We build heavy machines and want to sell a ready-to-run milling cell to pattern shops, boatbuilders and large joinery plants. They carve shaped timber that is too awkward for a three-axis router. They need a large six-axis industrial arm that carries a milling spindle, and a work table for it. Arm and work must keep their relation when the cell is moved. Some customers will later fit their own tools.

The cell runs two shifts indoors, in wood dust and occasional cleaning spray. It is set down by crane on a level concrete floor and fed with 400 V three-phase and air at 6 bar. A separate cabinet, already designed, holds the drives and controller. After a collision or runaway, fitters must be able to restore the cell without replacing a main part of the arm.

We have general machine tools, but no plant for precision reduction gears or motors. Two fitters and one crane assemble each cell.

| Need | Target or limit |
|---|---|
| Yearly volume | 400 |
| Load at the tool plate | 150 kg |
| Reach, base axis to wrist centre | 3100 mm |
| Speed of base, shoulder and elbow | at least 75°/s |
| Speed of forearm roll and wrist bend / tool roll | at least 90 / 160°/s |
| Base rotation | more than one full turn |
| Wrist bend / tool roll | at least ±110° / ±300° |
| Repeatability | ±0.15 mm |
| Spindle | at least 6 kW and 15,000 rpm |
| Tool plate | ISO 9409-1-160-6-M10 |
| Timber blank to be held | 765 × 410 × 120 mm |
| Protection of the arm | IP65 |
| Mass, arm with spindle / whole cell | at most 1500 / 2800 kg |
| Floor space of the cell, without the arm's swing | at most 2.2 × 4.0 m |

---

**What the load asks of each joint**

The worst static case is the arm stretched out level. The payload weighs 150 × 9.81 = 1472 N.

- At the elbow it acts 1.73 m out: 2.5 kN m. With forearm and wrist I estimate 4 kN m.
- At the shoulder it acts 2.98 m out: 4.4 kN m. With the arm's own weight I estimate 10.8 kN m.
- At the wrist bend it acts 0.23 m out: 0.34 kN m.

**Design decisions**

1. **Reach is split into 350 + 1250 + 1500 mm.** These are the shoulder's offset from the base axis, the link arm and the forearm. Ahead of the elbow the forearm has 558 mm of housing, a 400 mm extension and 542 mm to the wrist's centre. The elbow's pinion shaft crosses above the wrist shafts, so these lie 55 mm below the elbow axis.

2. **One link arm, on one side.** A pair of arms would be stiffer, but needs a second bearing at shoulder and elbow and shuts in the forearm. A single arm leaves one side open for motors and hoses. It bows outward and brings the forearm back into the plane of the base axis.

3. **The wrist motors sit behind the elbow.** The three weigh 11.5 kg each. At the wrist centre they would load the elbow with 34.5 × 9.81 × 1.5 = 508 N m. About 0.42 m behind the elbow they relieve it by 142 N m. The price is three nested tubes through the forearm, 61, 41 and 21 mm across, with 5.5 mm between neighbours. Bearings steady them along their length.

4. **Iron below the elbow, aluminium beyond it.** Base, column and link arm are ductile iron. An aluminium link arm of the same shape would bend about 2.4 times as much. The castings of forearm, extension and wrist are A356, because mass there loads every joint behind it; the extension alone would gain about 20 kg in iron.

5. **Bought cycloidal reducers and servos.** Cycloidal units share the load among many pins and have little play, which repeatability needs. With their pinions, two-stage units of 218, 267 and 214 to 1 serve A1 to A3, and hollow single-stage units of 139 to 1 the wrist. Main motors give 27 N m at standstill and wrist motors 11 N m; all may run at 4500 rpm.

| Axis | Static need | Drive, rated / peak | Speed | Motor speed |
|---|---|---|---|---|
| A1 base | none on a level floor | 4.9 / 11.5 kN m | 86°/s | 3120 rpm |
| A2 shoulder | after balancing, 3.9 kN m at full reach and about 4.3 with the link arm half raised | 6.1 / 14.1 kN m | 84°/s | 3740 rpm |
| A3 elbow | about 4 kN m | 4.9 / 11.3 kN m | 84°/s | 3000 rpm |
| A4 forearm roll | 0.34 kN m with the wrist bent square, and the tool's overhang | 0.8 / 2.0 kN m | 100°/s | 2320 rpm |
| A5 wrist bend | 0.34 kN m and the tool's overhang | 0.8 / 2.0 kN m | 110°/s | 2550 rpm |
| A6 tool roll | the tool's eccentricity | 0.8 / 2.0 kN m | 184°/s | 4260 rpm |

6. **A gas-and-oil counterbalance.** Without it, 10.8 kN m exceeds the shoulder drive's 6.1. A cylinder of 56 mm bore with a 30 mm rod has 1756 mm² of working area. At 170 bar it pulls 30 kN on a lever of 231 mm: 6.9 kN m. A coil spring rising from 19 to 30 kN over the same 271 mm stroke would store about 11 kJ, or some 45 kg of wire at 800 MPa. Two accumulators of 3.2 kg each do it instead. The pull is neutral with the arm upright, where the drive carries little more than the forearm's moment.

7. **Cables rise through the base axis.** A motor on that axis would block them. It stands 157.5 mm to the side and drives a hollow reducer, round a tube with a 95 mm bore. The cables of A3 to A6 then pass through the hollow link arm. The tool's lines run outside, where they can be replaced, and loop behind the elbow.

8. **A trailing stop for more than a turn.** A fixed lug and post cannot allow ±185°. A dog under the column pushes a loose ring, whose arm then meets one of two posts.

9. **Stops that are spent, not the castings.** Aluminium tubes crush and are renewed. Those of A1 and A2 absorb 90 kN × 45 mm = 4.05 kJ, against an estimated 3.5 and 2.5 kJ with the drives cut. A3 has 60 kN × 19 mm = 1.1 kJ for 0.7 kJ and 4 kN m × 0.019 / 0.186 = 0.4 kJ of sinking weight, which leaves no reserve. A5's smaller ones take 24 kN × 12 mm = 0.29 kJ, still to be set against its impact. Rubber would throw the arm back.

10. **One welded platform.** Bolting arm and table separately to the floor would mean surveying them again after each move. The arm stands on four sole plates, faced together after welding, with two pins. The table stands partly on outriggers, which saves deck. Two pairs of bars clamp the blank past the table's edge. Slings under the rails could slip and let the top-heavy cell tip, so it hangs from four lifting lugs of 20 mm plate, welded to the outer rails and the deck. Their slings rise upright to a frame, and the crane's hook stays at least 1 m above that, because the cell's centre of gravity lies an estimated 0.45 m above the lugs' eyes. Before a lift the arm must be parked as drawn: stretched out, it would shift that centre by over 0.25 m, and the cell would hang steeply tilted. The cell weighs 24.2 kN; if two lugs bore it all on slings that lean by 45°, they would bend with about 70 of the 225 MPa at which such plate yields; the welds have yet to be calculated.

11. **A bought 7.5 kW, 18,000 rpm spindle.** It hangs on an adapter, so the tool plate keeps its standard face, and other tools can take the spindle's place. Its lines enter on the A6 axis, so that they twist instead of winding up, and a spring reel takes their slack.

**Making 400 a year**

- Large housings and the extension: sand castings. Patterns suit this volume and allow cored cable ways; walls need draft, and joint faces carry 4 mm of stock.
- Casting set-ups: 8 mm holes hold column, link arm and forearm on the mill, and are then plugged flush.
- Shafts, flange and collar: turned; the forearm's three long shafts are sawn from drawn tube. Pinions are hobbed and case-hardened, which needs an outside gear shop.
- Drum, guard and connector box: laser-cut sheet, rolled or folded.
- Platform and table: sawn sections and plate, welded.
- Bought: motors, reducers, bearings, belts, mitre gears, seals, accumulators, buffers, spindle and hoses.

**Assembly and service**

1. Weld the platform; face, ream and tap its sole plates.
2. On a stand that is open below, join column, stop ring, A1 reducer and base. Add the cable tube and A1 motor.
3. Fit the connector box, then the link arm with its reducers and the A2 motor.
4. Fit forearm, motors, tubes and extension.
5. Build the wrist apart and push it on; the three splines enter one after another.
6. Fit the counterbalance empty, then charge it.
7. Add spindle, hoses and cables, and close drum and box.
8. Lift the arm by three M20 eyebolts on to the platform, bolt it down, fill the oil and zero the axes.

The drum's halves come off sideways to reach ring and buffers. Capped windows give access to the motor belts.

**Check against the brief**

| Target | Verdict |
|---|---|
| 150 kg | Met by static torque at every axis; tool overhang is limited by the wrist's 0.8 kN m |
| 3100 mm | Met: 3101 mm |
| Speeds | Met: 84°/s or more at the main axes; 100, 110 and 184°/s at the wrist |
| Base rotation | Met: ±185° |
| Wrist bend, tool roll | Met by the joints: ±125° and ±350°; what the spindle leaves of that must be worked out, as said below |
| ±0.15 mm | To be tested; no encoder on the output side |
| Spindle | Met: 7.5 kW, 18,000 rpm |
| Tool plate | Met: six M10 on a 160 mm circle, 100 mm bore |
| Blank | Size met: it lies on the 1120 mm table, under both upper bars; their grip against the cutter must be worked out |
| IP65 | To be tested; joints have lip seals and O-rings |
| Mass | 1305 and 2471 kg by estimate; to be weighed |
| Floor space | Met: 1.89 × 3.50 m |
| Arm and work keep their relation | One platform joins them; its bending in a lift must be worked out, then measured |
| Two shifts | Not shown; cycle torques and the lives of reducers, bearings and belts must be worked out |
| Repair after a runaway | Missed if a drive keeps pushing: A2's peak of 14.1 kN m and the 3.9 kN m of weight left after balancing add 18.0 kN m × 0.045 / 0.239 = 3.4 kJ to the 2.5 kJ, above the buffer's 4.05 kJ, and A1 and A3 exceed theirs too. With the drives cut, A3 has no reserve, and A1 and A2 are to be tested. What yields when the tool hits the table isn't worked out yet. Before release the buffers of A1 to A3 must crush harder, A2's at 5.9 kJ / 0.045 m = 131 kN instead of 90, plus a reserve for the estimated 2.5 kJ, and ring, posts, lugs and the platform's floor brackets must be worked out anew for it |
| 400 a year | Process choices suit it; line time with two fitters and one crane to be tested |

Trade-offs, and hazards that stay open:

- Near the ends of A5, A6 can turn the spindle's tail into the wrist. Before release those poses must be worked out, also within ±110°, and barred in the controller.
- With A4 and A6 both at their ends, the spindle's lead would twist by 700° over its 1.85 m, about 380° a metre. Its cable is rated for 360°, and a broken core could leave the spindle live. The controller must therefore cap the sum of the two angles at ±500°, which is 270° a metre; this has yet to be set and tested. A6 keeps its ±300° as long as A4 stays within ±200°.
- A4 and A6 have no mechanical stops; the controller alone limits them. A runaway could tear the spindle's lead, so they need a safety-rated limit that cuts the drives.
- Each buffer works once.
- Lifting needs a crane and frame. The column has no fork pocket, for one could not carry the arm alone, and someone would try it with a truck.

The model still has the weaker buffers of A1 to A3, with the ring, posts, stop lugs and floor brackets that suit them.

design.py (build123d, millimetres) builds the pieces and their assembly, and ends with product, the parts list, where each made piece names the folder of its shop programs. Its other words: bodies: what moves as one, the first standing still; joins: how the copies of a body hold; joints: a tree, each at 0 in the pose drawn; stops: copies that meet at the end of a range; loops: pins that close a linkage; couples: gears, screws, belts and cables; followers: pushed along until they touch; cables: drawn only; order: each copy with the way it comes from, and how far; show: about six seconds of the product at work; stands: false if it is held, hung or bolted down; mounted: what a wall, door or bench holds; pushed: stays until it is moved on; carries: the load of its use; yearly: how many are made in a year; spec: the ratings, loads, sizes and flows of such a product; drives: what moves each axis; tools: tool points with their payload; harnesses: wires and cables with their ends, holds and runs, cut to length. Part 1 of 6:

FILE: design.py
"""Six-axis heavy arm (150 kg, with its 400 mm arm extension) that carries a milling spindle, on a steel platform with a work table."""
import math
from bisect import bisect
from collections import defaultdict, namedtuple
from contextlib import contextmanager
from functools import cache
from itertools import accumulate, count
from types import SimpleNamespace as Sizes

from build123d import *


# ---------------------------------------------------------------- axes
POSE = dict(A1=3, A2=-127, A3=127, A4=90, A5=-95, A6=0)
LIMITS = dict(A1=(-185, 185), A2=(-146, 0), A3=(-119, 155), A4=(-350, 350), A5=(-125, 125), A6=(-350, 350))
PLATFORM_TOP, SOLE_T = 225, 25
A2_X, A2_Z, LINK_L, A4_DROP, FLANGE_X = 350, 750, 1250, 55, 230
FOREARM_L, EXTENSION_L, WRIST_L = 558, 400, 542

# Each link's frame: x ahead, y to the robot's left.
BASE = Pos(0, 0, PLATFORM_TOP + SOLE_T) * Rot(0, 0, -90)
COLUMN = BASE * Rot(0, 0, -POSE["A1"])
LINK = COLUMN * Pos(A2_X, 0, A2_Z) * Rot(0, POSE["A2"], 0)
FOREARM = LINK * Pos(LINK_L, 0, 0) * Rot(0, POSE["A3"], 0)
SHAFTS = FOREARM * Pos(0, 0, -A4_DROP)
ROOT = SHAFTS * Pos(FOREARM_L + EXTENSION_L + WRIST_L, 0, 0)
FORK = ROOT * Rot(POSE["A4"], 0, 0)
SWING = FORK * Rot(0, POSE["A5"], 0)
TOOL = SWING * Rot(POSE["A6"], 0, 0)

PITCH = {4: 0.7, 5: 0.8, 6: 1, 8: 1.25, 10: 1.5, 12: 1.75, 16: 2, 20: 2.5, 24: 3}
CLEAR = {4: 4.5, 5: 5.5, 6: 6.6, 8: 9, 10: 11, 12: 13.5, 16: 17.5, 20: 22, 24: 26}
STOCK, LEAD_IN, SLIP, TIGHT = 4, 0.8, 0.04, 0.012  # machining stock on castings, chamfer on seats, play of a spigot, interference of a seat
CENTRE, TOOLING_D, COVE_R = [(0, 0)], 8, 0.8


# ---------------------------------------------------------------- planes, patterns and plain features
def at_x(x, way=1, y=0, z=0):
    """A plane square to X that faces `way`; its first axis is Y."""
    return Plane((x, y, z), (0, 1, 0), (way, 0, 0))


def at_y(y, way=1, x=0, z=0):
    """A plane square to Y that faces `way`; its first axis is X."""
    return Plane((x, y, z), (1, 0, 0), (0, way, 0))


def at_z(z, way=1, x=0, y=0):
    """A plane square to Z that faces `way`; its first axis is X."""
    return Plane((x, y, z), (1, 0, 0), (0, 0, way))


def radial(plane, r, angle, z=0, lean=0):
    """A plane that faces outward from the axis of `plane`, at radius r and height z; its first axis runs against that axis."""
    return Plane(plane.location * Rot(0, 0, angle) * Pos(r, 0, z) * Rot(0, 90 - lean, 0))


def polar(r, angle, about=(0, 0)):
    return about[0] + r * math.cos(math.radians(angle)), about[1] + r * math.sin(math.radians(angle))


def ring(r, count, start=0):
    return [polar(r, start + 360 * k / count) for k in range(count)]


def grid(dx, dy, about=(0, 0)):
    return [(about[0] + i * dx / 2, about[1] + j * dy / 2) for i in ((-1, 1) if dx else (0,)) for j in ((-1, 1) if dy else (0,))]


def rod(plane, d, z0, z1, d1=None):
    """A cylinder, or a cone that ends at d1, along the plane's normal."""
    if d1 is None:
        return Solid.make_cylinder(d / 2, z1 - z0, plane.offset(z0))
    return Solid.make_cone(d / 2, d1 / 2, z1 - z0, plane.offset(z0))


def spun(profile, plane=Plane.XY, blend=0):
    """An (r, z) outline revolved about the plane's normal, its corners rounded by `blend`."""
    face = Face(Wire.make_polygon([(r, 0, z) for r, z in profile]))
    if blend:
        face = face.fillet_2d(blend, [v for v in face.vertices() if v.X > 0.1])
    return plane * Solid.revolve(face, 360, Axis.Z)


def rounded_rectangle(w, h, r):
    """With r half of the lesser side, a slot."""
    centres = [(i * (w / 2 - r), j * (h / 2 - r)) for i, j in ((1, 1), (-1, 1), (-1, -1), (1, -1))]
    arcs = [Edge.make_three_point_arc(*(polar(r, 90 * k + a, centre) for a in (0, 45, 90))) for k, centre in enumerate(centres)]
    return Wire(arcs + [Edge.make_line(a @ 1, b @ 0) for a, b in zip(arcs, arcs[1:] + arcs[:1]) if (a @ 1 - b @ 0).length > 1e-6])


def pad(plane, w, h, r, z0, z1, draft=2):
    """A rounded rectangle that is w x h at z1 and widens toward z0 by the draft."""
    grow = abs(z1 - z0) * math.tan(math.radians(draft))
    return Solid.make_loft([plane.offset(z) * rounded_rectangle(w + 2 * g, h + 2 * g, r + g) for g, z in ((grow, z0), (0, z1))], True)


def stepped(start, outside, inside=(), edge=0.5):
    """The (r, z) outline of a turned piece from (diameter, end) steps outside and in the bore, every sharp edge chamfered."""
    def side(steps, out):
        points, z = [], start
        for k, (d, end) in enumerate(steps):
            for near, here, way in ((k - 1, z, 1), (k + 1, end, -1)):
                proud = d and (near in (-1, len(steps)) or (d - steps[near][0]) * out > 3 * edge)
                points += [(d / 2 - out * edge, here), (d / 2, here + way * edge)][::way] if proud and edge else [(d / 2, here)]
            z = end
        return points
    return side(outside, 1) + side(inside or [(0, outside[-1][1])], -1)[::-1]


# ---------------------------------------------------------------- machined features, shared with the programs
Cut = namedtuple("Cut", "kind name plane spots size depth above inner", defaults=(0, 0))


def faced(name, plane, d, inner=0, above=STOCK + 1, spots=CENTRE):
    """A round face on the plane; inside `inner` there is no metal."""
    return Cut("face", name, plane, spots, d, 0, above, inner)


def flat(name, plane, w, h, above=STOCK + 1, corner=12):
    """A face or slot, w x h with round corners, whose floor is the plane."""
    return Cut("flat", name, plane, CENTRE, (w, h), 0, above, corner)


def bored(name, plane, d, depth, inner=0, spots=CENTRE):
    """A seat, H7, with its lead-in."""
    return Cut("seat", name, plane, spots, d, depth, 0, inner)


def pocket(name, plane, d, depth, inner=0, above=0, spots=CENTRE):
    return Cut("pocket", name, plane, spots, d, depth, above, inner)


def spotfaced(name, plane, spots, d, depth=0, above=0):
    return Cut("spotface", name, plane, spots, d, depth, above)


def drilled(name, plane, spots, d, depth, above=0, point=0):
    return Cut("drill", name, plane, spots, d, depth, above, point)


def reamed(name, plane, spots, d, depth):
    return Cut("ream", name, plane, spots, d, depth)


def tapped(name, plane, spots, m, depth, pitch=0):
    return Cut("tap", name, plane, spots, m, depth, 0, pitch or PITCH[m])


def grooved(name, plane, d, width, bore):
    """A closed groove in a bore, from the plane downward."""
    return Cut("groove", name, plane, CENTRE, d, width, 0, bore)


def pilot_hole(cut):
    """Diameter and full depth of the drill that goes before a tap or a reamer."""
    if cut.kind == "tap":
        return round(cut.size - cut.inner + 0.01, 1), cut.depth + 2 * cut.inner
    return (cut.size - 0.15, cut.depth + 1) if cut.kind == "ream" else (cut.size, cut.depth)


def cutter(cut):
    """What one feature takes away, at the origin."""
    top = cut.above + 0.2
    if cut.kind == "flat":
        return Solid.extrude(Face(rounded_rectangle(*cut.size, cut.inner)), (0, 0, top))
    r = cut.size / 2
    if cut.kind == "groove":
        return rod(Plane.XY, cut.size, -cut.depth, 0)
    wall = [(r + LEAD_IN + top, top), (r, -LEAD_IN)] if cut.kind == "seat" else [(r, top)]
    if cut.kind in ("drill", "tap", "ream"):
        d, deep = pilot_hole(cut)
        step = [(r, -cut.depth), (d / 2, -cut.depth)] if cut.kind != "drill" else []
        point = cut.kind == "drill" and cut.inner or 140
        return spun([(0, top), *wall, *step, (d / 2, -deep), (0, -deep - d / 2 / math.tan(math.radians(point / 2)))])
    return spun([(0, top), *wall, (r, -cut.depth), (0, -cut.depth)])


def machine(cuts):
    """Takes the features, one after another, from the part being built."""
    for cut in cuts:
        tool = cutter(cut)
        add([cut.plane.location * Pos(*spot) * tool for spot in cut.spots], mode=Mode.SUBTRACT)


def named(cuts):
    return {cut.name: cut for cut in cuts}


# ---------------------------------------------------------------- lofted bodies
def section(x, y0, y1, half, n):
    """The outline across X: y0 to y1 along the parting, `half` to each side of it, with draft. n: 2 an ellipse, 6 nearly square."""
    y, wide, edges = (y0 + y1) / 2, (y1 - y0) / 2, []
    for high in (half, -half):
        lean = 0.035 * half * min(n - 2, 1)
        turns = [k * math.pi / 400 for k in range(401)]
        rise = [math.sin(t) ** (2 / n) if 0 < k < 400 else 0 for k, t in enumerate(turns)]
        fine = [Vector(x, y + (wide - lean * r) * math.copysign(abs(math.cos(t)) ** (2 / n), math.cos(t)), high * r) for t, r in zip(turns, rise)]
        run = [0, *accumulate((b - a).length for a, b in zip(fine, fine[1:]))]
        spots = [(bisect(run, s := run[-1] * k / 12) - 1, s) for k in range(1, 12)]
        points = [fine[0], *(fine[i] + (fine[i + 1] - fine[i]) * ((s - run[i]) / (run[i + 1] - run[i])) for i, s in spots), fine[-1]]
        ways = [Vector(0, -lean, way * high).normalized() * (run[-1] / 12) for way in (1, -1)]
        edges.append(Edge.make_spline(points, ways, parameters=list(range(13)), scale=False))
    return Wire(edges)


def even(rows, count):
    """Rows at even steps, on curves that pass through the given ones and never overshoot them."""
    steps = [b[0] - a[0] for a, b in zip(rows, rows[1:])]
    rates = [[(v - u) / h for u, v in zip(a, b)] for a, b, h in zip(rows, rows[1:], steps)]
    slopes = [rates[0], *([2 * p * q / (p + q) if p * q > 0 else 0 for p, q in zip(a, b)] for a, b in zip(rates, rates[1:])), rates[-1]]
    out = []
    for i in range(count):
        s, k = i * sum(steps) / (count - 1), 0
        while k < len(steps) - 1 and s > steps[k]:
            s, k = s - steps[k], k + 1
        t, h = s / steps[k], steps[k]
        out.append([(1 + 2 * t) * (1 - t) ** 2 * a + t * (1 - t) ** 2 * h * p + t * t * (3 - 2 * t) * b + t * t * (t - 1) * h * q
                    for a, b, p, q in zip(rows[k], rows[k + 1], slopes[k], slopes[k + 1])])
    return out


def body(rows, wall=0, at=Plane.XY):
    """A smooth solid along X through rows (x, y0, y1, half, n); with a wall, the room inside it."""
    return Solid.make_loft([at * section(x, y0 + wall, y1 - wall, half - wall, n) for x, y0, y1, half, n in even(rows, 16)])


def prism(plane, outline, z0, z1, blend=0):
    face = Face(Wire.make_polygon(outline))
    face = face.fillet_2d(blend, face.vertices()) if blend else face
    return Solid.extrude(plane.offset(z0) * face, plane.z_dir * (z1 - z0))


def block(x0, x1, y0, y1, z0, z1):
    return Solid.make_box(x1 - x0, y1 - y0, z1 - z0, Plane((x0, y0, z0)))


# ---------------------------------------------------------------- bought drives: sizes
# Two-stage cycloidal reducers. z runs from the carrier's face into the unit. Sizes
RV1 = Sizes(carrier=400, body=456, flange=524, flange_z=(70, 100), case_z=12, front=40, disc=30, back=25, gear=16, bore=132, face_seal=384,
            pins=44, pin_circle=410, pin=12, throw=3, module=2, sun=63, planet=66, journal=36, post=(160, 21, 40),
            case_m=12, case_holes=ring(246, 16, 11.25), carrier_m=16, carrier_holes=[polar(160, a + b) for a in (30, 150, 270) for b in (-21, -10.5, 0, 10.5, 21)],
            dowels=ring(165, 3, 115), dowel=(16, 40))
RV2 = Sizes(carrier=256, body=340, flange=410, flange_z=(22, 50), case_z=12, front=40, disc=29, back=22, gear=15, bore=56, face_seal=90,
            pins=52, pin_circle=289.15, pin=10, throw=2.2, module=1.25, sun=21, planet=108, journal=30, post=(92, 12, 46),
            case_m=12, case_holes=ring(188, 20, 9), carrier_m=16, carrier_holes=ring(106, 12), dowels=[])
RV3 = Sizes(carrier=196, body=256, flange=304, flange_z=(66, 90), case_z=10, front=36, disc=22, back=18, gear=12, bore=36, face_seal=90,
            pins=60, pin_circle=222, pin=7, throw=1.4, module=1.25, sun=21, planet=75, journal=24, post=(70, 12, 34),
            case_m=10, case_holes=ring(140, 20, 9), carrier_m=12, carrier_holes=ring(73, 18), dowels=ring(87, 3, 30), dowel=(12, 28))
for rv in (RV1, RV2, RV3):
    rv.discs_end = rv.front + 2 * rv.disc + 3
    rv.length = rv.discs_end + rv.back
    rv.crank_r = rv.module * (rv.sun + rv.planet) / 2
CRANK_ANGLES = (90, 210, 330)
A1_MODULE, A1_PINION, A1_WHEEL = 2.5, 22, 104
A1_MOTOR_ANGLE = 195
A1_MOTOR_R = A1_MODULE * (A1_PINION + A1_WHEEL) / 2

# Single-stage hollow cycloidal reducer of the three wrist axes. Sizes
CYCLO = Sizes(carrier=124, body=152, flange=192, flange_z=(26, 42), case_z=6, length=68, sleeve=54, bore=40, seal=55, ratio=139,
              case_holes=ring(86.5, 12, 15), through=[polar(50, side * a) for side in (1, -1) for a in range(30, 151, 24)], tapped=ring(39, 12),
              case_dowels=ring(86.5, 2), output_dowels=ring(53, 2))
WRIST_DOWEL, CARRIER_THREAD = (8, 20), 24.5  # screws go 2.2 diameters or more into the wrist's aluminium

KeyForm = namedtuple("KeyForm", "w h seat way")  # width, height, and the depths in shaft and hub
KEY_6, KEY_8, KEY_10 = KeyForm(6, 6, 3.5, 2.8), KeyForm(8, 7, 4, 3.3), KeyForm(10, 8, 5, 3.3)  # DIN 6885-1
LOW_KEY = KeyForm(6, 4, 2.5, 1.6)  # DIN 6885-3

# Brushless servo motors with brake and resolver.
BIG_MOTOR = Sizes(flange=190, body=176, length=262, spigot=180, holes=ring(107.5, 4, 45), m=12, plate=14, shaft=32, shaft_l=50, key=KEY_10, rotor=100)
SMALL_MOTOR = Sizes(flange=126, body=120, length=215, spigot=110, holes=ring(65, 4, 45), m=8, plate=10, shaft=24, shaft_l=40, key=KEY_8, rotor=66)

PLUG_M, PLUG_PITCH = 16, 1.5  # oil plugs DIN 908 and DIN 906
# A zeroing cartridge's sprung feeler passes through its seat and stands clear of the next link
ZERO = dict(A1=0, A2=-90, A3=90, A4=0, A5=0, A6=0)
GAUGE_M, GAUGE_WALL, FEELER_L, GAUGE_GAP = 8, 16, 20, 22  # stud, cast seat, and from the seat to the feeler's tip and to the notched face
# End stops: a lug crushes an aluminium buffer against a cast abutment, and the buffer is renewed after a hit. Sizes
# At full speed and reach with 150 kg, A1 brings 3.5 kJ, A2 2.5 kJ and A3 0.7 kJ.
BUFFER_D, BUFFER_M, BUFFER_STUD, BUFFER_HEAD, OVERRUN = 38, 10, 12, 8, 1
Buffer = namedtuple("Buffer", "piece length stroke kn d m stud head", defaults=(BUFFER_D, BUFFER_M, BUFFER_STUD, BUFFER_HEAD))
LONG_BUFFER, SHORT_BUFFER = Buffer("Stop buffer", 75, 45, 90), Buffer("Elbow buffer", 40, 19, 60)
WRIST_BUFFER = Buffer("Wrist buffer", 25, 12, 24, d=25, m=6, stud=8, head=3)
BIG_CLAMP = Sizes(bore=70, outer=92, width=32, reach=71)
SMALL_CLAMP = Sizes(bore=48, outer=66, width=28, reach=57)
CLAMP_KINDS = {"Tool hose clamp": BIG_CLAMP, "Motor hose clamp": SMALL_CLAMP}
CLAMP_HOLES, CLAMP_TAB = grid(22, 0), 12


def clamp_seats(pads):
    return [tapped(name, plane, CLAMP_HOLES, 8, 16) for name, plane in pads.items()]


def earth_point(plane):
    """A bare face, masked from the paint, with the thread for a cable lug."""
    return [spotfaced("earth face", plane, CENTRE, 20, above=4), tapped("earth screw", plane, CENTRE, 6, 13.5)]


def earth_boss(plane):
    return rod(plane, 26, -18, 3, 16)


def dowel_seats(name, plane, spots):
    return reamed(name + " dowels", plane, spots, WRIST_DOWEL[0], WRIST_DOWEL[1] / 2 + 1)


def oil_port(name, plane, depth, above=6):
    """A port on a raw boss, with nothing above it, takes a taper plug, which seals in its thread."""
    return [spotfaced(name + " face", plane, CENTRE, 26, above=above)] * bool(above) + [drilled(name + " way", plane, CENTRE, 10, depth), tapped(name, plane, CENTRE, PLUG_M, 15, PLUG_PITCH)]


def gauge_seat(name, plane, wall=GAUGE_WALL):
    """Tapped right through."""
    return tapped(name, plane, CENTRE, GAUGE_M, wall + 3)


def gauge_notch(name, plane, point=0):
    """The conical reference notch, which lies under the feeler with the axis at ZERO."""
    return drilled(name, plane, CENTRE, 6, 0.3, point=point)


def buffer_seats(planes, buffer=LONG_BUFFER):
    return [tapped(f"buffer {k}", plane, CENTRE, buffer.m, buffer.stud + 2.5) for k, plane in enumerate(planes, 1)]


def sector(plane, r0, r1, z0, z1, a0, a1):
    """Part of a ring about the plane's normal."""
    return turned_by(plane, a0) * Solid.revolve(Face(Wire.make_polygon([(r0, 0, z0), (r1, 0, z0), (r1, 0, z1), (r0, 0, z1)])), a1 - a0, Axis.Z)


def abutment(plane, r0, r1, z0, z1, angle, side, half, arc):
    """It meets, face to face, a lug that is `half` thick to each side and has come to `angle`, and runs on for `arc` degrees."""
    return sector(plane, r0, r1, z0, z1, *sorted((angle, angle + side * arc))) - lug_way(plane, angle, half)


def lug_way(plane, angle, half):
    return turned_by(plane, angle) * block(0, 500, -half, half, -500, 500)


def turned_by(plane, angle):
    return Plane(plane.location * Rot(0, 0, angle))


# ---------------------------------------------------------------- base
FOOT_R, FOOT_FLAT, FOOT_T = 530, 472, 40
BASE_BOLTS = grid(800, 580) + grid(580, 800)
BASE_PINS = grid(690, 690)
A1_FACE = 335
PEDESTAL_Z, PEDESTAL_CEILING, SUMP_Z = A1_FACE - RV1.flange_z[1], 190, 176
DRUM_Z, DRUM_TOP, DRUM_R, DRUM_LEAN, DRUM_T, DRUM_PLAY = 90, 321, 448, 9, 2, 0.3
DRUM_SCREW_Z, DRUM_SCREW_ANGLES = 106, [22.5 + 45 * k for k in range(8)]
DRUM_SEAT, DRUM_LAND = (DRUM_Z - 0.5, 120), 1.5  # the drum lies on a raised land at each screw
TUNNEL_X, TUNNEL_W, TUNNEL_TOP, TUNNEL_HOLE_Z, TUNNEL_HOLE = -470, 190, 192, 135, 70
TUBE_D, TUBE_BORE, TUBE_TOP = 105, 95, 392
TUBE_SCREWS = ring(65, 4, 45)
BOX_SCREWS, EARTH_SCREW, SUMP_DRAIN = grid(130, 56), [(80, 0)], at_z(SUMP_Z - 16, -1, -120, 110)


def drum_r(z):
    """The drum's inside radius."""
    return DRUM_R - (z - DRUM_Z) * math.tan(math.radians(DRUM_LEAN))


def on_drum(angle, z, out=0):
    """A plane that faces outward, so far outside the drum's inner face."""
    return radial(Plane.XY, drum_r(z), angle, z, DRUM_LEAN).offset(out)


# A1's trailing stop: a dog under the column drags a loose ring by its arm until that meets one of two posts, so that the axis has more than a turn.
STOP_RING_Z, STOP_RING_T, STOP_R, STOP_ARM, DOG_ANGLE = A1_FACE - RV1.flange_z[0], 25, 355, 9, 8  # arm and dog are sectors, so many degrees to each side, and meet face to face
DOG_R, KEEPERS, KEEPER_Z = (272, 322), ring(250, 3), STOP_RING_Z + STOP_RING_T + 0.8  # three bosses under the column keep the ring down
STOP_SWING = LIMITS["A1"][1] + OVERRUN - 180 + STOP_ARM + DOG_ANGLE
A1_BUFFERS = [Plane(Rot(0, 0, 180 + side * (STOP_SWING + STOP_ARM)) * at_y(side * LONG_BUFFER.length, -side, STOP_R, STOP_RING_Z + STOP_RING_T / 2).location) for side in (1, -1)]
STOP_POST, STOP_POST_R, STOP_POST_ANGLE, STOP_POST_TOP, POST_WEB, POST_WEB_TOP = (58, 110), 362, 130, 300, 16, 230
A1_GAUGE_AT, A1_GAUGE_Z = polar(352, STOP_POST_ANGLE), 350
A1_NOTCH = at_z(A1_GAUGE_Z - GAUGE_GAP, 1, *A1_GAUGE_AT)
FRONT_BOSS = at_z(80, 1, 492)  # for accessories

BASE_CUTS = named([
    drilled("tooling holes", at_z(74), [polar(380, side * a) for side in (1, -1) for a in (15, 60, 105, 150)], TOOLING_D, 20),  # they hold the casting on the mill, and drain the tray
    faced("sole", at_z(0, -1), 2 * FOOT_R + 10, 890),
    flat("gate", at_z(30, -1, 0, -FOOT_FLAT - 13), 110, 30, 36),
    spotfaced("case screw seats", at_z(PEDESTAL_CEILING, -1), RV1.case_holes, 24, above=5),
    faced("cable tube face", at_z(SUMP_Z - 18, -1), 172, 90),
    bored("cable tube seat", at_z(SUMP_Z - 18, -1), TUBE_D, 20, 90),
    tapped("cable tube screws", at_z(SUMP_Z - 18, -1), TUBE_SCREWS, 6, 12),
    faced("reducer face", at_z(PEDESTAL_Z), 594, 440),
    bored("reducer seat", at_z(PEDESTAL_Z), RV1.body, 30, 400),
    drilled("case screws", at_z(PEDESTAL_Z), RV1.case_holes, CLEAR[12], 47),
    spotfaced("bolt seats", at_z(FOOT_T), BASE_BOLTS, 46, above=12),
    drilled("bolt holes", at_z(FOOT_T), BASE_BOLTS, CLEAR[24], FOOT_T + 1),
    reamed("pin holes", at_z(0, -1), BASE_PINS, 20, FOOT_T + 4),
    tapped("box screws", at_x(TUNNEL_X, -1, z=TUNNEL_HOLE_Z), BOX_SCREWS, 8, 24),
    tapped("earth screw", at_x(TUNNEL_X, -1, z=TUNNEL_HOLE_Z), EARTH_SCREW, 6, 14),
    tapped("sump drain", SUMP_DRAIN, CENTRE, 12, 18, 1),
    faced("gauge face", A1_NOTCH, 30), gauge_notch("A1 notch", A1_NOTCH),
    *buffer_seats(A1_BUFFERS),
    tapped("accessory hole", FRONT_BOSS, CENTRE, 10, 18),
    *(tapped(f"drum screw {a}", on_drum(a, DRUM_SCREW_Z, -DRUM_PLAY), CENTRE, 6, 12) for a in DRUM_SCREW_ANGLES)])


def stop_post(side, buffer):
    """It stands in the tray, tied to the pedestal by two webs; the face that carries the buffer is upright."""
    place = Rot(0, 0, -side * STOP_POST_ANGLE)
    post = place * pad(at_z(0, 1, STOP_POST_R), *STOP_POST, 6, 70, STOP_POST_TOP, 1.2) - pad(buffer, 160, 60, 1, 0, 60, 0)
    return [post, *(place * pad(at_z(0, 1, *spot), 60, POST_WEB, 2, 70, POST_WEB_TOP, 1.2) for spot in grid(0, 76, (STOP_POST_R - 50, 0)))]


@cache
def cast_base():
    """Foot, cable tray and pedestal, open below."""
    top = PEDESTAL_Z + STOCK
    with BuildPart() as base:
        add(spun([(456, -STOCK), (FOOT_R, -STOCK), (FOOT_R - 2, 34), (462, DRUM_SEAT[0]), *((drum_r(z) - DRUM_PLAY - DRUM_LAND, z) for z in DRUM_SEAT), (424, DRUM_SEAT[1]), (420, 74),
                  (296, 74), (290, top), (224, top), (223, 209), (206, 209), (204, SUMP_Z), (48, SUMP_Z), (49, SUMP_Z - 22), (76, SUMP_Z - 22), (86, SUMP_Z - 16),
                  (220, SUMP_Z - 16), (226, PEDESTAL_CEILING - 3), (275, PEDESTAL_CEILING - 3), (281, 58), (430, 58), (452, 46)]))
        inner = [e for e in base.edges().filter_by(GeomType.CIRCLE) if round(e.radius) in (420, 296, 281, 430, 452, 220, 204, FOOT_R - 2)]
        fillet(inner, 6)
        land = Face(Wire.make_polygon([(drum_r(z) - DRUM_PLAY - back, 0, z) for z, back in zip(DRUM_SEAT + DRUM_SEAT[::-1], (0, 0, 5, 5))]))
        add([Rot(0, 0, a - 2) * Solid.revolve(land, 4, Axis.Z) for a in DRUM_SCREW_ANGLES])
        tunnel = at_z(0, x=TUNNEL_X + 118)
        add(pad(tunnel, 244, TUNNEL_W, 20, 60, TUNNEL_TOP) - rod(Plane.XY, 570, 0, top))
        for side, buffer in zip((1, -1), A1_BUFFERS):
            add(stop_post(side, buffer))
        add([rod(A1_NOTCH, 24, STOP_POST_TOP - 2 - A1_NOTCH.origin.Z, STOCK, 18), rod(FRONT_BOSS, 60, -42, 0, 24)])
        add([block(-600, TUNNEL_X, -160, 160, 84, 300), rod(at_x(TUNNEL_X, 1, z=TUNNEL_HOLE_Z), TUNNEL_HOLE, 0, 40)], mode=Mode.SUBTRACT)
        add(pad(at_z(0, x=TUNNEL_X + 121), 198, TUNNEL_W - 32, 12, -10, TUNNEL_TOP - 16), mode=Mode.SUBTRACT)
        add([pad(turned_by(at_z(FOOT_T + 2, 1, *polar(545, a)), a), 160, 225, 25, 54, 0, 12) for a in range(45, 360, 90)], mode=Mode.SUBTRACT)  # flats for the bolts
        for side in (1, -1):
            add(prism(at_x(0), [(side * FOOT_FLAT, -10), (side * 600, -10), (side * 600, 100), (side * (FOOT_FLAT - 4), 100)], -400, 400), mode=Mode.SUBTRACT)
    return base.part


def make_base():
    with BuildPart() as base:
        add(cast_base())
        machine(BASE_CUTS.values())
    return base.part


# ---------------------------------------------------------------- rotating column
DISC_R, DISC_Z, DISC_TOP, HUB_TOP, A1_MOTOR_Z = 428, 327, 345, 380, 432
COLUMN_WALL, RECESS_D = 12, 356
A2_FACE, A2_COLLAR_Y, A2_MOTOR_Y, SHOULDER_Y, RIM_Y = 0, 19, 36, 37, 265
# The shoulder, from its inner face outward: y, radius of the ball, x of the tail's tip, fall of the back, x of the neck's front.
SHOULDER = [(SHOULDER_Y, 266, -530, 0, 398), (140, 261, -505, 8, 385), (222, 231, -285, 48, 332), (RIM_Y, 198, 20, 96, 280)]
PIVOT_X, PIVOT_Z, PIVOT_FACE, BALANCER_Y = -470, 630, -205, -245
PIVOT_PIN, PIVOT_SEAT, PIVOT_DEPTH, PIVOT_LOCK, LOCK_M, LOCK_L = 40, 50, 66, 40, 10, 20  # journal, seat and its depth; the locking screw's depth behind the face, its thread and length
GUARD_R, GUARD_T, GUARD_Y, GUARD_ARC, GUARD_SCREWS, GUARD_SCREW_Z = 261, 2, (-56, 33), (-36, 62), (-28, 13, 54), -21
A2_STOP_R, A2_STOP_Y, A2_LUG_W = (220, 258), (-58, -108), 40
A2_GAUGE_ANGLE, A2_GAUGE_Y, A2_NOTCH_R = 122, -72, 216
SHOULDER_AXIS = at_y(0, -1, A2_X, A2_Z)
A1_MOTOR_SEAT = turned_by(at_z(A1_MOTOR_Z, 1, *polar(A1_MOTOR_R, A1_MOTOR_ANGLE)), A1_MOTOR_ANGLE)
A1_CARRIER = turned_by(at_z(A1_FACE, -1), -A1_MOTOR_ANGLE - CRANK_ANGLES[1])  # the pinion stands between the carrier's screws
A2_MOTOR_SEAT = at_y(A2_MOTOR_Y, 1, A2_X, A2_Z)
A1_GAUGE, A2_GAUGE = A1_NOTCH.offset(GAUGE_GAP), radial(SHOULDER_AXIS, A2_NOTCH_R + GAUGE_GAP, A2_GAUGE_ANGLE, -A2_GAUGE_Y)
CABLE_WINDOW, COLUMN_EARTH = at_x(0, 1, 105, 735), at_z(HUB_TOP + 18, 1, *polar(170, -88))
# Tapped bosses for accessories, on the tail's side, on its back and on top of the shoulder: face, diameter and height.
COLUMN_BOSSES = [(at_y(262, 1, -30, PIVOT_Z), 36, 19), (at_y(242, 1, -195, PIVOT_Z), 36, 20), (at_y(190, 1, PIVOT_X, PIVOT_Z), 50, 58),
                 (at_z(765, 1, -170, 150), 28, 28), (at_z(716, 1, -320, 150), 28, 27), (at_z(1026, 1, A2_X, 90), 40, 18)]
# Threads for three M20 eyebolts, which are taken out after transport. They surround the centre of gravity of the arm as it stands here;
# the slings lean 12 degrees outward to a lifting frame, and none carries more than 600 kg.
LIFTING_M, LIFTING_POINTS = 20, [at_z(1014, 1, A2_X, 165), at_z(362, 1, *polar(395, 120)), at_z(362, 1, *polar(395, -92))]
# Hose clamps stand on pads; each ring lies on the pad's first axis.
COLUMN_CLAMPS = {"front clamp": turned_by(at_z(350, 1, *polar(392, -6)), -6), "side clamp": turned_by(at_z(350, 1, *polar(398, 100)), 100),
                 "rear clamp": turned_by(at_z(352, 1, -375, -95), 90), "motor hose clamp": at_z(400, 1, 273, -225), "hub clamp": turned_by(at_z(386, 1, 175, -165), 90),
                 "harness clamp": turned_by(at_y(SMALL_CLAMP.outer / 2, -1, SMALL_CLAMP.reach, 650), 180)}


def pin_seat(plane, boss_r, angle):
    """For a pin of the counterbalance, with the screw whose point stands in the pin's groove."""
    return [bored("pin seat", plane, PIVOT_SEAT, PIVOT_DEPTH), tapped("pin lock", radial(plane, boss_r, angle, -PIVOT_LOCK), CENTRE, LOCK_M, boss_r - PIVOT_SEAT / 2 + 4)]


# The large castings are screwed to the mill's table through tooling holes, which are then plugged flush and painted over
DISC_HOLES, SHOULDER_HOLES, TAIL_HOLES = [polar(335, a) for a in (-20, -55, -70, -85, -100, -115, -130, -145, 60, 75, 90, 110)], ring(161, 16), grid(30, 30, (-725, -115))
COLUMN_PLUGS = [[at_z(DISC_TOP + 1, 1, *spot) for spot in DISC_HOLES], [at_y(y, 1, A2_X + x, A2_Z + z) for (x, z), y in zip(TAIL_HOLES, (189, 181, 198, 190))],
                [at_y(y, -1, A2_X + x, A2_Z + z) for y, holes in ((A2_COLLAR_Y, SHOULDER_HOLES), (SHOULDER_Y, TAIL_HOLES)) for x, z in holes]]
COLUMN_CUTS = named([
    drilled("disc tooling holes", at_z(DISC_TOP + 2), DISC_HOLES, TOOLING_D, 18),
    drilled("shoulder tooling holes", SHOULDER_AXIS.offset(-A2_COLLAR_Y), SHOULDER_HOLES + TAIL_HOLES, TOOLING_D, SHOULDER_Y - A2_COLLAR_Y + COLUMN_WALL + 2),
    drilled("tail tooling holes", at_y(215, 1, A2_X, A2_Z), [(x, -z) for x, z in TAIL_HOLES], TOOLING_D, 60),
    flat("gate", at_z(DISC_TOP + 2, -1, 0, -DISC_R - 13), 130, 30, 22),
    bored("carrier seat", at_z(DISC_Z, -1), RV1.carrier, A1_FACE - DISC_Z, 270),
    spotfaced("ring keepers", at_z(KEEPER_Z, -1), KEEPERS, 26, above=5),
    tapped("A1 carrier screws", A1_CARRIER, RV1.carrier_holes, 16, 30),  # oiled and at their least preload they hold 19 kN m, of the drive's 11.5
    bored("A1 dowels", A1_CARRIER, RV1.dowel[0], RV1.dowel[1] / 2 + 2, spots=RV1.dowels),
    pocket("pinion room", at_z(A1_FACE, -1, *polar(A1_MOTOR_R, A1_MOTOR_ANGLE)), A1_MODULE * (A1_PINION + 2) + 4, 45),  # it ends 2.5 inside the groove of the face seal
    pocket("cable way", at_z(366, -1), TUBE_D + 3, 28, above=2),
    bored("tube seal seat", at_z(368, -1), 130, 12, TUBE_D),
    faced("A1 motor face", A1_MOTOR_SEAT, 262),
    bored("A1 motor seat", A1_MOTOR_SEAT, BIG_MOTOR.spigot, 5),
    bored("A1 seal seat", A1_MOTOR_SEAT.offset(-5), 80, 20),
    pocket("A1 pinion way", A1_MOTOR_SEAT.offset(-25), 66, 29),
    tapped("A1 motor screws", A1_MOTOR_SEAT, BIG_MOTOR.holes, 12, 24),
    faced("A2 boss", SHOULDER_AXIS.offset(8), 306),
    bored("A2 carrier seat", SHOULDER_AXIS.offset(8), RV2.carrier, 8),
    bored("A2 seal seat", SHOULDER_AXIS, 65, 8),
    pocket("A2 pinion way", SHOULDER_AXIS.offset(-8), 54, 33),
    drilled("A2 carrier screws", SHOULDER_AXIS, RV2.carrier_holes, CLEAR[16], 42),
    faced("pivot face", at_y(PIVOT_FACE, -1, PIVOT_X, PIVOT_Z), 110, 30),
    *pin_seat(at_y(PIVOT_FACE, -1, PIVOT_X, PIVOT_Z), 44, 135),
    faced("A2 motor face", A2_MOTOR_SEAT, 280),
    bored("A2 motor seat", A2_MOTOR_SEAT, BIG_MOTOR.spigot, 5, 30),
    spotfaced("A2 screw seats", A2_MOTOR_SEAT, RV2.carrier_holes, 26, 17),
    tapped("A2 motor screws", A2_MOTOR_SEAT, BIG_MOTOR.holes, 12, 24),
    *clamp_seats(COLUMN_CLAMPS),
    *(tapped(f"accessory hole {k}", plane, CENTRE, 10, 12) for k, (plane, _, _) in enumerate(COLUMN_BOSSES, 1)),
    *(tapped(f"lifting thread {k}", plane, CENTRE, LIFTING_M, 41) for k, plane in enumerate(LIFTING_POINTS, 1)),
    *earth_point(COLUMN_EARTH),
    *oil_port("A1 oil filler", at_z(HUB_TOP + 10, 1, *polar(105, -75)), 26),
    gauge_seat("A1 gauge", A1_GAUGE),
    gauge_seat("A2 gauge", A2_GAUGE),
    *(tapped(f"guard screw {a}", radial(SHOULDER_AXIS, GUARD_R, a, GUARD_SCREW_Z), CENTRE, 6, 12) for a in GUARD_SCREWS)])


def shoulder_line(y, r, tip, fall, neck, inset=0):
    """One contour of ball, back, tail and neck; its foot lies under the disc."""
    ball = [polar(r - inset, a, (A2_X, A2_Z)) for a in (-48, -20, 10, 40, 70, 100, 125)]
    back = [(A2_X - r * 0.57 + (tip - A2_X + r * 0.57) * f, z - fall - inset) for f, z in ((0.22, 868), (0.5, 770), (0.75, 712))]
    heel = max(tip, -math.sqrt(350 ** 2 - y ** 2) + 0.1 * (tip + 528)) + inset
    tail = [(tip + 45 + inset / 2, 682 - fall - inset), (tip + inset, 622 - fall), ((2 * tip + heel) / 3 + inset, 545 - fall * 0.7 + inset / 2), (heel - 8, 430 - fall * 0.3), (heel, 300)]
    front = [(neck - inset, 300), (neck - inset + fall * 0.2, 420), (neck + 36 - inset + fall * 0.7, 492 + fall * 0.35 + inset / 2)]
    points = [Vector(x, y, z) for x, z in front + ball + back + tail]
    return Wire([Edge.make_spline(points, parameters=list(range(len(points)))), Edge.make_line(points[-1], points[0])])


def motor_bay(grow=0):
    """The upright niche in the shoulder's inner side for the A1 motor and the cables."""
    return pad(at_z(0, x=-112, y=-88), 420 + 2 * grow, 400 + 2 * grow, 110 + grow, 1100, 300, 1.5)


@cache
def shoulder_skin():
    with BuildPart() as skin:
        add(Solid.make_loft([shoulder_line(*row) for row in SHOULDER]))
        add([block(-700, 700, -100, 400, 100, DISC_TOP - 6), motor_bay(), rod(Plane.XY, 300, 300, HUB_TOP - 6)], mode=Mode.SUBTRACT)
    return skin.part


@cache
def column_skin():
    with BuildPart() as skin:
        add(spun([(0, 368), (138, 368), (140, DISC_Z), (214, DISC_Z), (222, DISC_Z + 7), (366, DISC_Z + 7), (372, DISC_Z), (DISC_R, DISC_Z), (DISC_R - 1, DISC_TOP),
                  (232, DISC_TOP + 2), (195, HUB_TOP), (135, HUB_TOP), (122, HUB_TOP + 12), (0, HUB_TOP + 12)]))
        add(pad(A1_MOTOR_SEAT, 192, 192, 24, -60, STOCK))
        add(shoulder_skin())
        add(rod(SHOULDER_AXIS, 304, -45, 8 + STOCK, 296))  # boss of the A2 reducer
        add(rod(SHOULDER_AXIS, 440, -SHOULDER_Y - 3, -A2_COLLAR_Y, 360))  # its collar spreads the tilt into the wall
        add(rod(at_y(60, -1, PIVOT_X + 4, PIVOT_Z - 4), 104, 0, 60 - PIVOT_FACE + STOCK, 92))  # outrigger of the counterbalance
        lip = Solid.revolve(Face(Wire.make_polygon([(240, 0, -40), (GUARD_R, 0, -40), (GUARD_R, 0, -9), (242, 0, -9)])), GUARD_ARC[1] - GUARD_ARC[0], Axis.Z)
        add(turned_by(SHOULDER_AXIS, GUARD_ARC[0]) * lip)
        add([abutment(SHOULDER_AXIS, r, A2_STOP_R[1], -SHOULDER_Y - 5, -y, 180 - limit + side * OVERRUN, side, A2_LUG_W / 2 + LONG_BUFFER.length, 48)
             for limit, side in zip(LIMITS["A2"], (1, -1)) for r, y in ((A2_STOP_R[0], A2_STOP_Y[1]), (RV2.body / 2 + 8, -4))])  # each on a broader foot
        add(pad(Plane(A2_GAUGE.location * Pos(0, 16)), 32, 64, 8, -GAUGE_WALL, 0, 0))  # the gauge's ear, on the rear abutment
        add(sector(Plane.XY, *DOG_R, STOP_RING_Z + 2, DISC_Z + 9, -DOG_ANGLE, DOG_ANGLE))
        add(prism(at_x(DOG_R[0] - 36), [(-135, DISC_Z + 9), (-42, KEEPER_Z + 2), (42, KEEPER_Z + 2), (135, DISC_Z + 9)], 0, 50))  # the dog's rib
        add([rod(at_z(0, 1, *spot), 20, KEEPER_Z - STOCK, DISC_Z + 9, 26) for spot in KEEPERS])
        add([rod(plane, 48 + h / 8, -h, 0, 46) for plane in COLUMN_CLAMPS.values() for h in [min(plane.origin.Z - 340, 90)]])
        add([rod(plane, d + h / 3, -h, 0, d) for plane, d, h in COLUMN_BOSSES])
        add([rod(plane, 60, -24, 0, 46) for plane in LIFTING_POINTS])
        add([rod(A1_GAUGE, 32, -10, 0, 28), earth_boss(COLUMN_EARTH)])
    return skin.part


@cache
def column_room():
    """The hollow of the shoulder, which opens through the motor's recess and through a window to the bay."""
    wall = COLUMN_WALL
    rows = [(y + inward * wall, *row) for (y, *row), inward in zip(SHOULDER, (1, -0.5, -1, -1))]
    with BuildPart() as room:
        add(Solid.make_loft([shoulder_line(*row, wall) for row in rows]))
        add([block(-700, 700, -100, 400, 100, DISC_TOP + 5), rod(Plane.XY, 460, DISC_TOP, HUB_TOP + 4, 390), motor_bay(wall + 4)], mode=Mode.SUBTRACT)
        add(rod(LIFTING_POINTS[0], 46, -60, 0, 56), mode=Mode.SUBTRACT)
        add(block(-700, PIVOT_X + 66, 0, 400, 300, 900), mode=Mode.SUBTRACT)  # the tail's tip is solid, where the outrigger is rooted
        r, deep = RECESS_D / 2, RIM_Y - A2_MOTOR_Y
        add(rod(A2_MOTOR_SEAT, RECESS_D + 10, deep - 80, deep, RECESS_D + 24), mode=Mode.SUBTRACT)  # the recess's collar
        add(spun([(0, STOCK), (146, STOCK), (160, 20), (r - 4, deep - 40), (r - 2, deep - 6), (r + 4, deep + 1), (0, deep + 1)], A2_MOTOR_SEAT))
        add(rod(CABLE_WINDOW, 100, 10, 130))
        add(spun([(0, -125), (30, -125), (31, 112), (16, 130), (16, 8 - PIVOT_FACE), (0, 8 - PIVOT_FACE)], at_y(0, -1, PIVOT_X, PIVOT_Z)))
    return room.part


def make_column():
    with BuildPart() as column:
        add(column_skin())
        add(column_room(), mode=Mode.SUBTRACT)
        machine(COLUMN_CUTS.values())
    return column.part


# ---------------------------------------------------------------- link arm
LINK_WALL = 12
LINK_FACE, LINK_HUB_Y, LINK_HUB_D = A2_FACE - RV2.flange_z[1], -205, 430
A3_FACE = -130
ELBOW_FACE = A3_FACE - RV3.flange_z[1]
# x along the arm, outer and inner y, half width, fullness
LINK_ROWS = [(-130, -300, -70, 140, 4), (0, -372, -66, 194, 4), (120, -406, -92, 202, 4.5), (240, -430, -136, 188, 5), (450, -453, -178, 165, 5),
             (690, -462, -205, 148, 5), (940, -452, -226, 138, 5), (1120, -418, -228, 140, 4.5), (LINK_L, -366, -226, 146, 3.5), (LINK_L + 80, -322, -226, 112, 3)]
CRANK_PIN = polar(240, 99)  # the counterbalance's pin as (x, z); its pull is neutral with the arm upright
EAR_D = 90
A2_BUFFERS = [turned_by(at_z(side * A2_LUG_W / 2, side, -sum(A2_STOP_R) / 2, sum(A2_STOP_Y) / 2), 90) for side in (1, -1)]
A2_NOTCH = radial(at_y(0, -1), A2_NOTCH_R, A2_GAUGE_ANGLE + ZERO["A2"], -A2_GAUGE_Y)
ELBOW_AXIS = at_y(0, 1, LINK_L)
A3_STOP_R, A3_STOP_Y, A3_LUG_W, A3_LUG_ANGLE = (167, 205), (-163, -213), 68, -18
A3_GAUGE_Y, A3_NOTCH_R = -156, 152
A3_GAUGE = radial(ELBOW_AXIS, A3_NOTCH_R + GAUGE_GAP, 180, A3_GAUGE_Y)
LINK_CLAMPS = {"lower clamp": turned_by(at_y(-468, -1, 165), -90), "upper clamp": turned_by(at_y(-490, -1, 1070), 90),
               "mouth clamp": turned_by(at_y(LINK_HUB_Y - STOCK, -1), 90), "exit clamp": turned_by(at_z(152, 1, 840, -282), -90)}
LINK_EXIT, LINK_WINDOW, LINK_CAP = at_z(0, 1, 680, -335), at_y(-222, 1, 880), (46, 10)
LINK_EARTH = at_y(LINK_HUB_Y - 10, -1, -70, -70)
LINK_SIDES = {330: (-161, -439), 545: (-194, -454), 785: (-219, -456), 1000: (-231, -440)}  # x of each pair of tooling holes, and the beam's inner and outer y there
LINK_HOLES = [spot for x in LINK_SIDES for spot in grid(0, 150, (x, 0))]
LINK_PLUGS = [[at_y(LINK_SIDES[x][k], way, x, z) for x, z in LINK_HOLES] for k, way in enumerate((1, -1))]
LINK_CUTS = named([
    *(drilled(f"tooling holes {k}", at_y(y, way), LINK_HOLES, TOOLING_D, deep) for k, (y, way, deep) in enumerate(((-150, 1, 104), (-464, -1, 56)))),
    faced("shoulder face", at_y(LINK_FACE), LINK_HUB_D + 100, 320),
    bored("shoulder seat", at_y(LINK_FACE), RV2.body, 26, 328),
    tapped("A2 case screws", at_y(LINK_FACE), RV2.case_holes, 12, 26),
    faced("elbow face", at_y(ELBOW_FACE, 1, LINK_L), 312, 210),
    bored("elbow seat", at_y(ELBOW_FACE, 1, LINK_L), RV3.body, 12, 220),
    tapped("A3 case screws", at_y(ELBOW_FACE, 1, LINK_L), RV3.case_holes, 10, 24),
    *buffer_seats(A2_BUFFERS), gauge_notch("A2 notch", A2_NOTCH, 118), gauge_seat("A3 gauge", A3_GAUGE),
    faced("pin face", at_y(PIVOT_FACE, -1, *CRANK_PIN), EAR_D + 4),
    *pin_seat(at_y(PIVOT_FACE, -1, *CRANK_PIN), EAR_D / 2, 120),
    *clamp_seats(LINK_CLAMPS), *earth_point(LINK_EARTH),
    tapped("accessory holes", at_y(-474, -1, 595), grid(156, 0), 8, 12),
    *oil_port("A2 oil filler", at_y(LINK_HUB_Y + 2, -1, -130, 50), 24), *oil_port("A2 oil drain", at_y(LINK_HUB_Y + 2, -1, -130, -50), 24),
    *oil_port("A3 oil filler", at_y(ELBOW_FACE - 112, -1, LINK_L + 95), 64, 18), *oil_port("A3 oil drain", at_y(ELBOW_FACE - 112, -1, LINK_L + 35, -88), 64, 28)])


def link_mouth():
    """What is cut from the beam's lower end, outside the hub: the motor hose goes in here, and the counterbalance's rod passes."""
    return Solid.make_loft([at_y(y, -1) * Wire.make_polygon([(-300, -260), (x - 95, -260), (x + 105, 260), (-300, 260)]) for y, x in ((LINK_HUB_Y - STOCK - 0.5, 5), (-480, 80))], True) - earth_boss(LINK_EARTH)


def link_exit():
    return pad(LINK_EXIT, 150, 72, 34, 90, 185)


@cache
def link_skin():
    r, hub = LINK_HUB_D / 2, at_y(0, -1)
    with BuildPart() as skin:
        add(body(LINK_ROWS))
        add(spun([(0, -LINK_FACE - STOCK), (r - 4, -LINK_FACE - STOCK), (r, 110), (r - 4, 180), (r - 22, -LINK_HUB_Y), (0, -LINK_HUB_Y)], hub))
        elbow = at_y(ELBOW_FACE, -1, LINK_L)
        with BuildSketch(Plane(elbow.origin, (0, 0, 1), (-1, 0, 0))):  # the domed head
            with BuildLine():
                Polyline((0, -134), (0, STOCK), (154, STOCK), (154, -30))
                Spline((154, -30), (142, -88), (92, -122), (0, -134), tangents=((0, -1), (-1, 0)))
            make_face()
        revolve(axis=Axis(elbow.origin, elbow.z_dir))
        add(rod(at_y(0, -1, *CRANK_PIN), EAR_D, 124, STOCK - PIVOT_FACE))  # ear for the counterbalance
        add(block(-A2_STOP_R[1], 10 - r, *A2_STOP_Y[::-1], -A2_LUG_W / 2, A2_LUG_W / 2))  # stop lug
        add(rod(A2_NOTCH, 30, -10, 0, 24))
        low, high = (A3_LUG_ANGLE + limit + side * OVERRUN for limit, side in zip(LIMITS["A3"], (-1, 1)))
        ends = [lug_way(ELBOW_AXIS, a, A3_LUG_W / 2 + SHORT_BUFFER.length) for a in (low, high)]
        add(sector(ELBOW_AXIS, *A3_STOP_R, -250, A3_STOP_Y[0], high, low + 360).cut(*ends, pad(A3_GAUGE, 36, 44, 8, -20, 50, 0)))  # one abutment for both ends, notched for the zeroing probe
        add(pad(Plane(A3_GAUGE.location * Pos(34, 0)), 96, 30, 8, -GAUGE_WALL, 0, 0))  # the gauge's ear
        add([rod(plane, 58, -66, 0, 46) for plane in LINK_CLAMPS.values()])
        add([rod(at_y(-474, -1, 595 + dx), 28, -22, 0, 22) for dx, _ in grid(156, 0)])
    return skin.part

@cache
def link_room():
    """The cable way through the beam, with the hose's exit at the back and a core window on the inner side."""
    with BuildPart() as room:
        add(body(LINK_ROWS, LINK_WALL))
        add(block(LINK_L - 10, LINK_L + 200, -500, 0, -200, 200), mode=Mode.SUBTRACT)
        add([rod(at_y(0, -1), LINK_HUB_D - 16, 0, STOCK - LINK_HUB_Y), rod(at_y(ELBOW_FACE, -1, LINK_L), 318, 0, 66, 300)], mode=Mode.SUBTRACT)
        add(rod(at_y(LINK_HUB_Y, -1, 105, 185), 130, -45, 75, 50), mode=Mode.SUBTRACT)  # gusset at the mouth's corner
        add(earth_boss(LINK_EARTH), mode=Mode.SUBTRACT)
        add([link_exit(), rod(LINK_WINDOW, LINK_CAP[0], -38, 22)])
    return room.part


def link_sumps():
    """Oil rooms behind the two reducers."""
    return [spun([(0, -8), (166, -8), (166, 20), (175, 25), (174, 105), (150, 137), (0, 137)], at_y(LINK_FACE, -1)),
            spun([(0, -8), (114, -8), (113, 44), (105, 52), (0, 52)], at_y(ELBOW_FACE, -1, LINK_L))]


def make_link_arm():
    with BuildPart() as link:
        add(link_skin())
        add(link_room(), mode=Mode.SUBTRACT)
        add(link_mouth(), mode=Mode.SUBTRACT)
        add(link_sumps(), mode=Mode.SUBTRACT)
        machine(LINK_CUTS.values())
    return link.part


# ---------------------------------------------------------------- forearm
FOREARM_WALL, REAR_X, BULKHEAD_X, A3_MOTOR_Y, MOTOR_PLATE_T, MOTOR_STEP = 13, -304, -205, 112, 12, 140
UPRIGHT = Plane((0, 0, 0), (1, 0, 0), (0, -1, 0))  # rows give z along the parting, y across it
# x, lowest and highest z, half width, fullness
FOREARM_ROWS = [(REAR_X - STOCK, -280, 170, 88, 5), (-200, -280, 168, 92, 5), (-80, -262, 160, 102, 4), (20, -240, 146, 106, 3.5), (140, -214, 118, 108, 3),
                (300, -186, 80, 110, 2.4), (450, -169, 59, 111, 2.1), (FOREARM_L - 10, -167, 57, 112, 2)]
JOINT_D, JOINT_T, JOINT_SEAT, JOINT_DEPTH, JOINT_HOLES = 254, 22, 206, 20, ring(117, 16, 11.25)  # the flanges of forearm, extension and wrist
PLATE_SCREWS = grid(144, 90) + grid(0, 430)
# The two belt motors stand on slides, which go in to take the endless belt and out to tension it.
SLIDE_SIZE, SLIDE_T, SLIDE_TRAVEL, SLIDE_SCREWS = (172, 126), 8, 4, grid(146, 60, (0, -15))
SLIDE_HOLES = [(y, side * (MOTOR_STEP + z)) for side in (1, -1) for y, z in SLIDE_SCREWS]
BELT_WINDOW, BELT_WINDOWS, WINDOW_CAP = at_y(-88, -1, -244, -A4_DROP), grid(0, MOTOR_STEP), (62, 8)  # to guide the belts on and measure their tension
HOUSING_SEAT, HOUSING_SCREWS = 100, ring(60, 4, 45)
SIDE_PLATE_Y, SIDE_PLATE_T, SIDE_PLATE_BOLTS = 136, 10, [(190, 20), (190, -130), (400, -55)]
FOREARM_CLAMPS = {"tool hose clamp": turned_by(at_y(-132, -1, 440, 5), 90), "motor hose clamp": at_z(134, 1, 128, -10), "rear clamp": turned_by(at_z(176, 1, -160, 10), 90)}
A3_LUG = turned_by(at_y(0, -1, *polar(sum(A3_STOP_R) / 2, -A3_LUG_ANGLE)), -A3_LUG_ANGLE)
A3_BUFFERS = [radial(A3_LUG, A3_LUG_W / 2, side * 90, -sum(A3_STOP_Y) / 2) for side in (1, -1)]
A3_NOTCH = radial(at_y(0), A3_NOTCH_R, 180 - ZERO["A3"], A3_GAUGE_Y)
FOREARM_EARTH = at_y(104, 1, -240, 100)
A3_BEARING, A3_SEAL = (30, 42, 17), (30, 42, 7)
FOREARM_HOLES = grid(120, 70, (290, 0)) + grid(40, 70, (290, 0))
FOREARM_PLUGS = [[at_y(way * 107.5, way, x, z - A4_DROP) for x, z in FOREARM_HOLES] for way in (1, -1)]
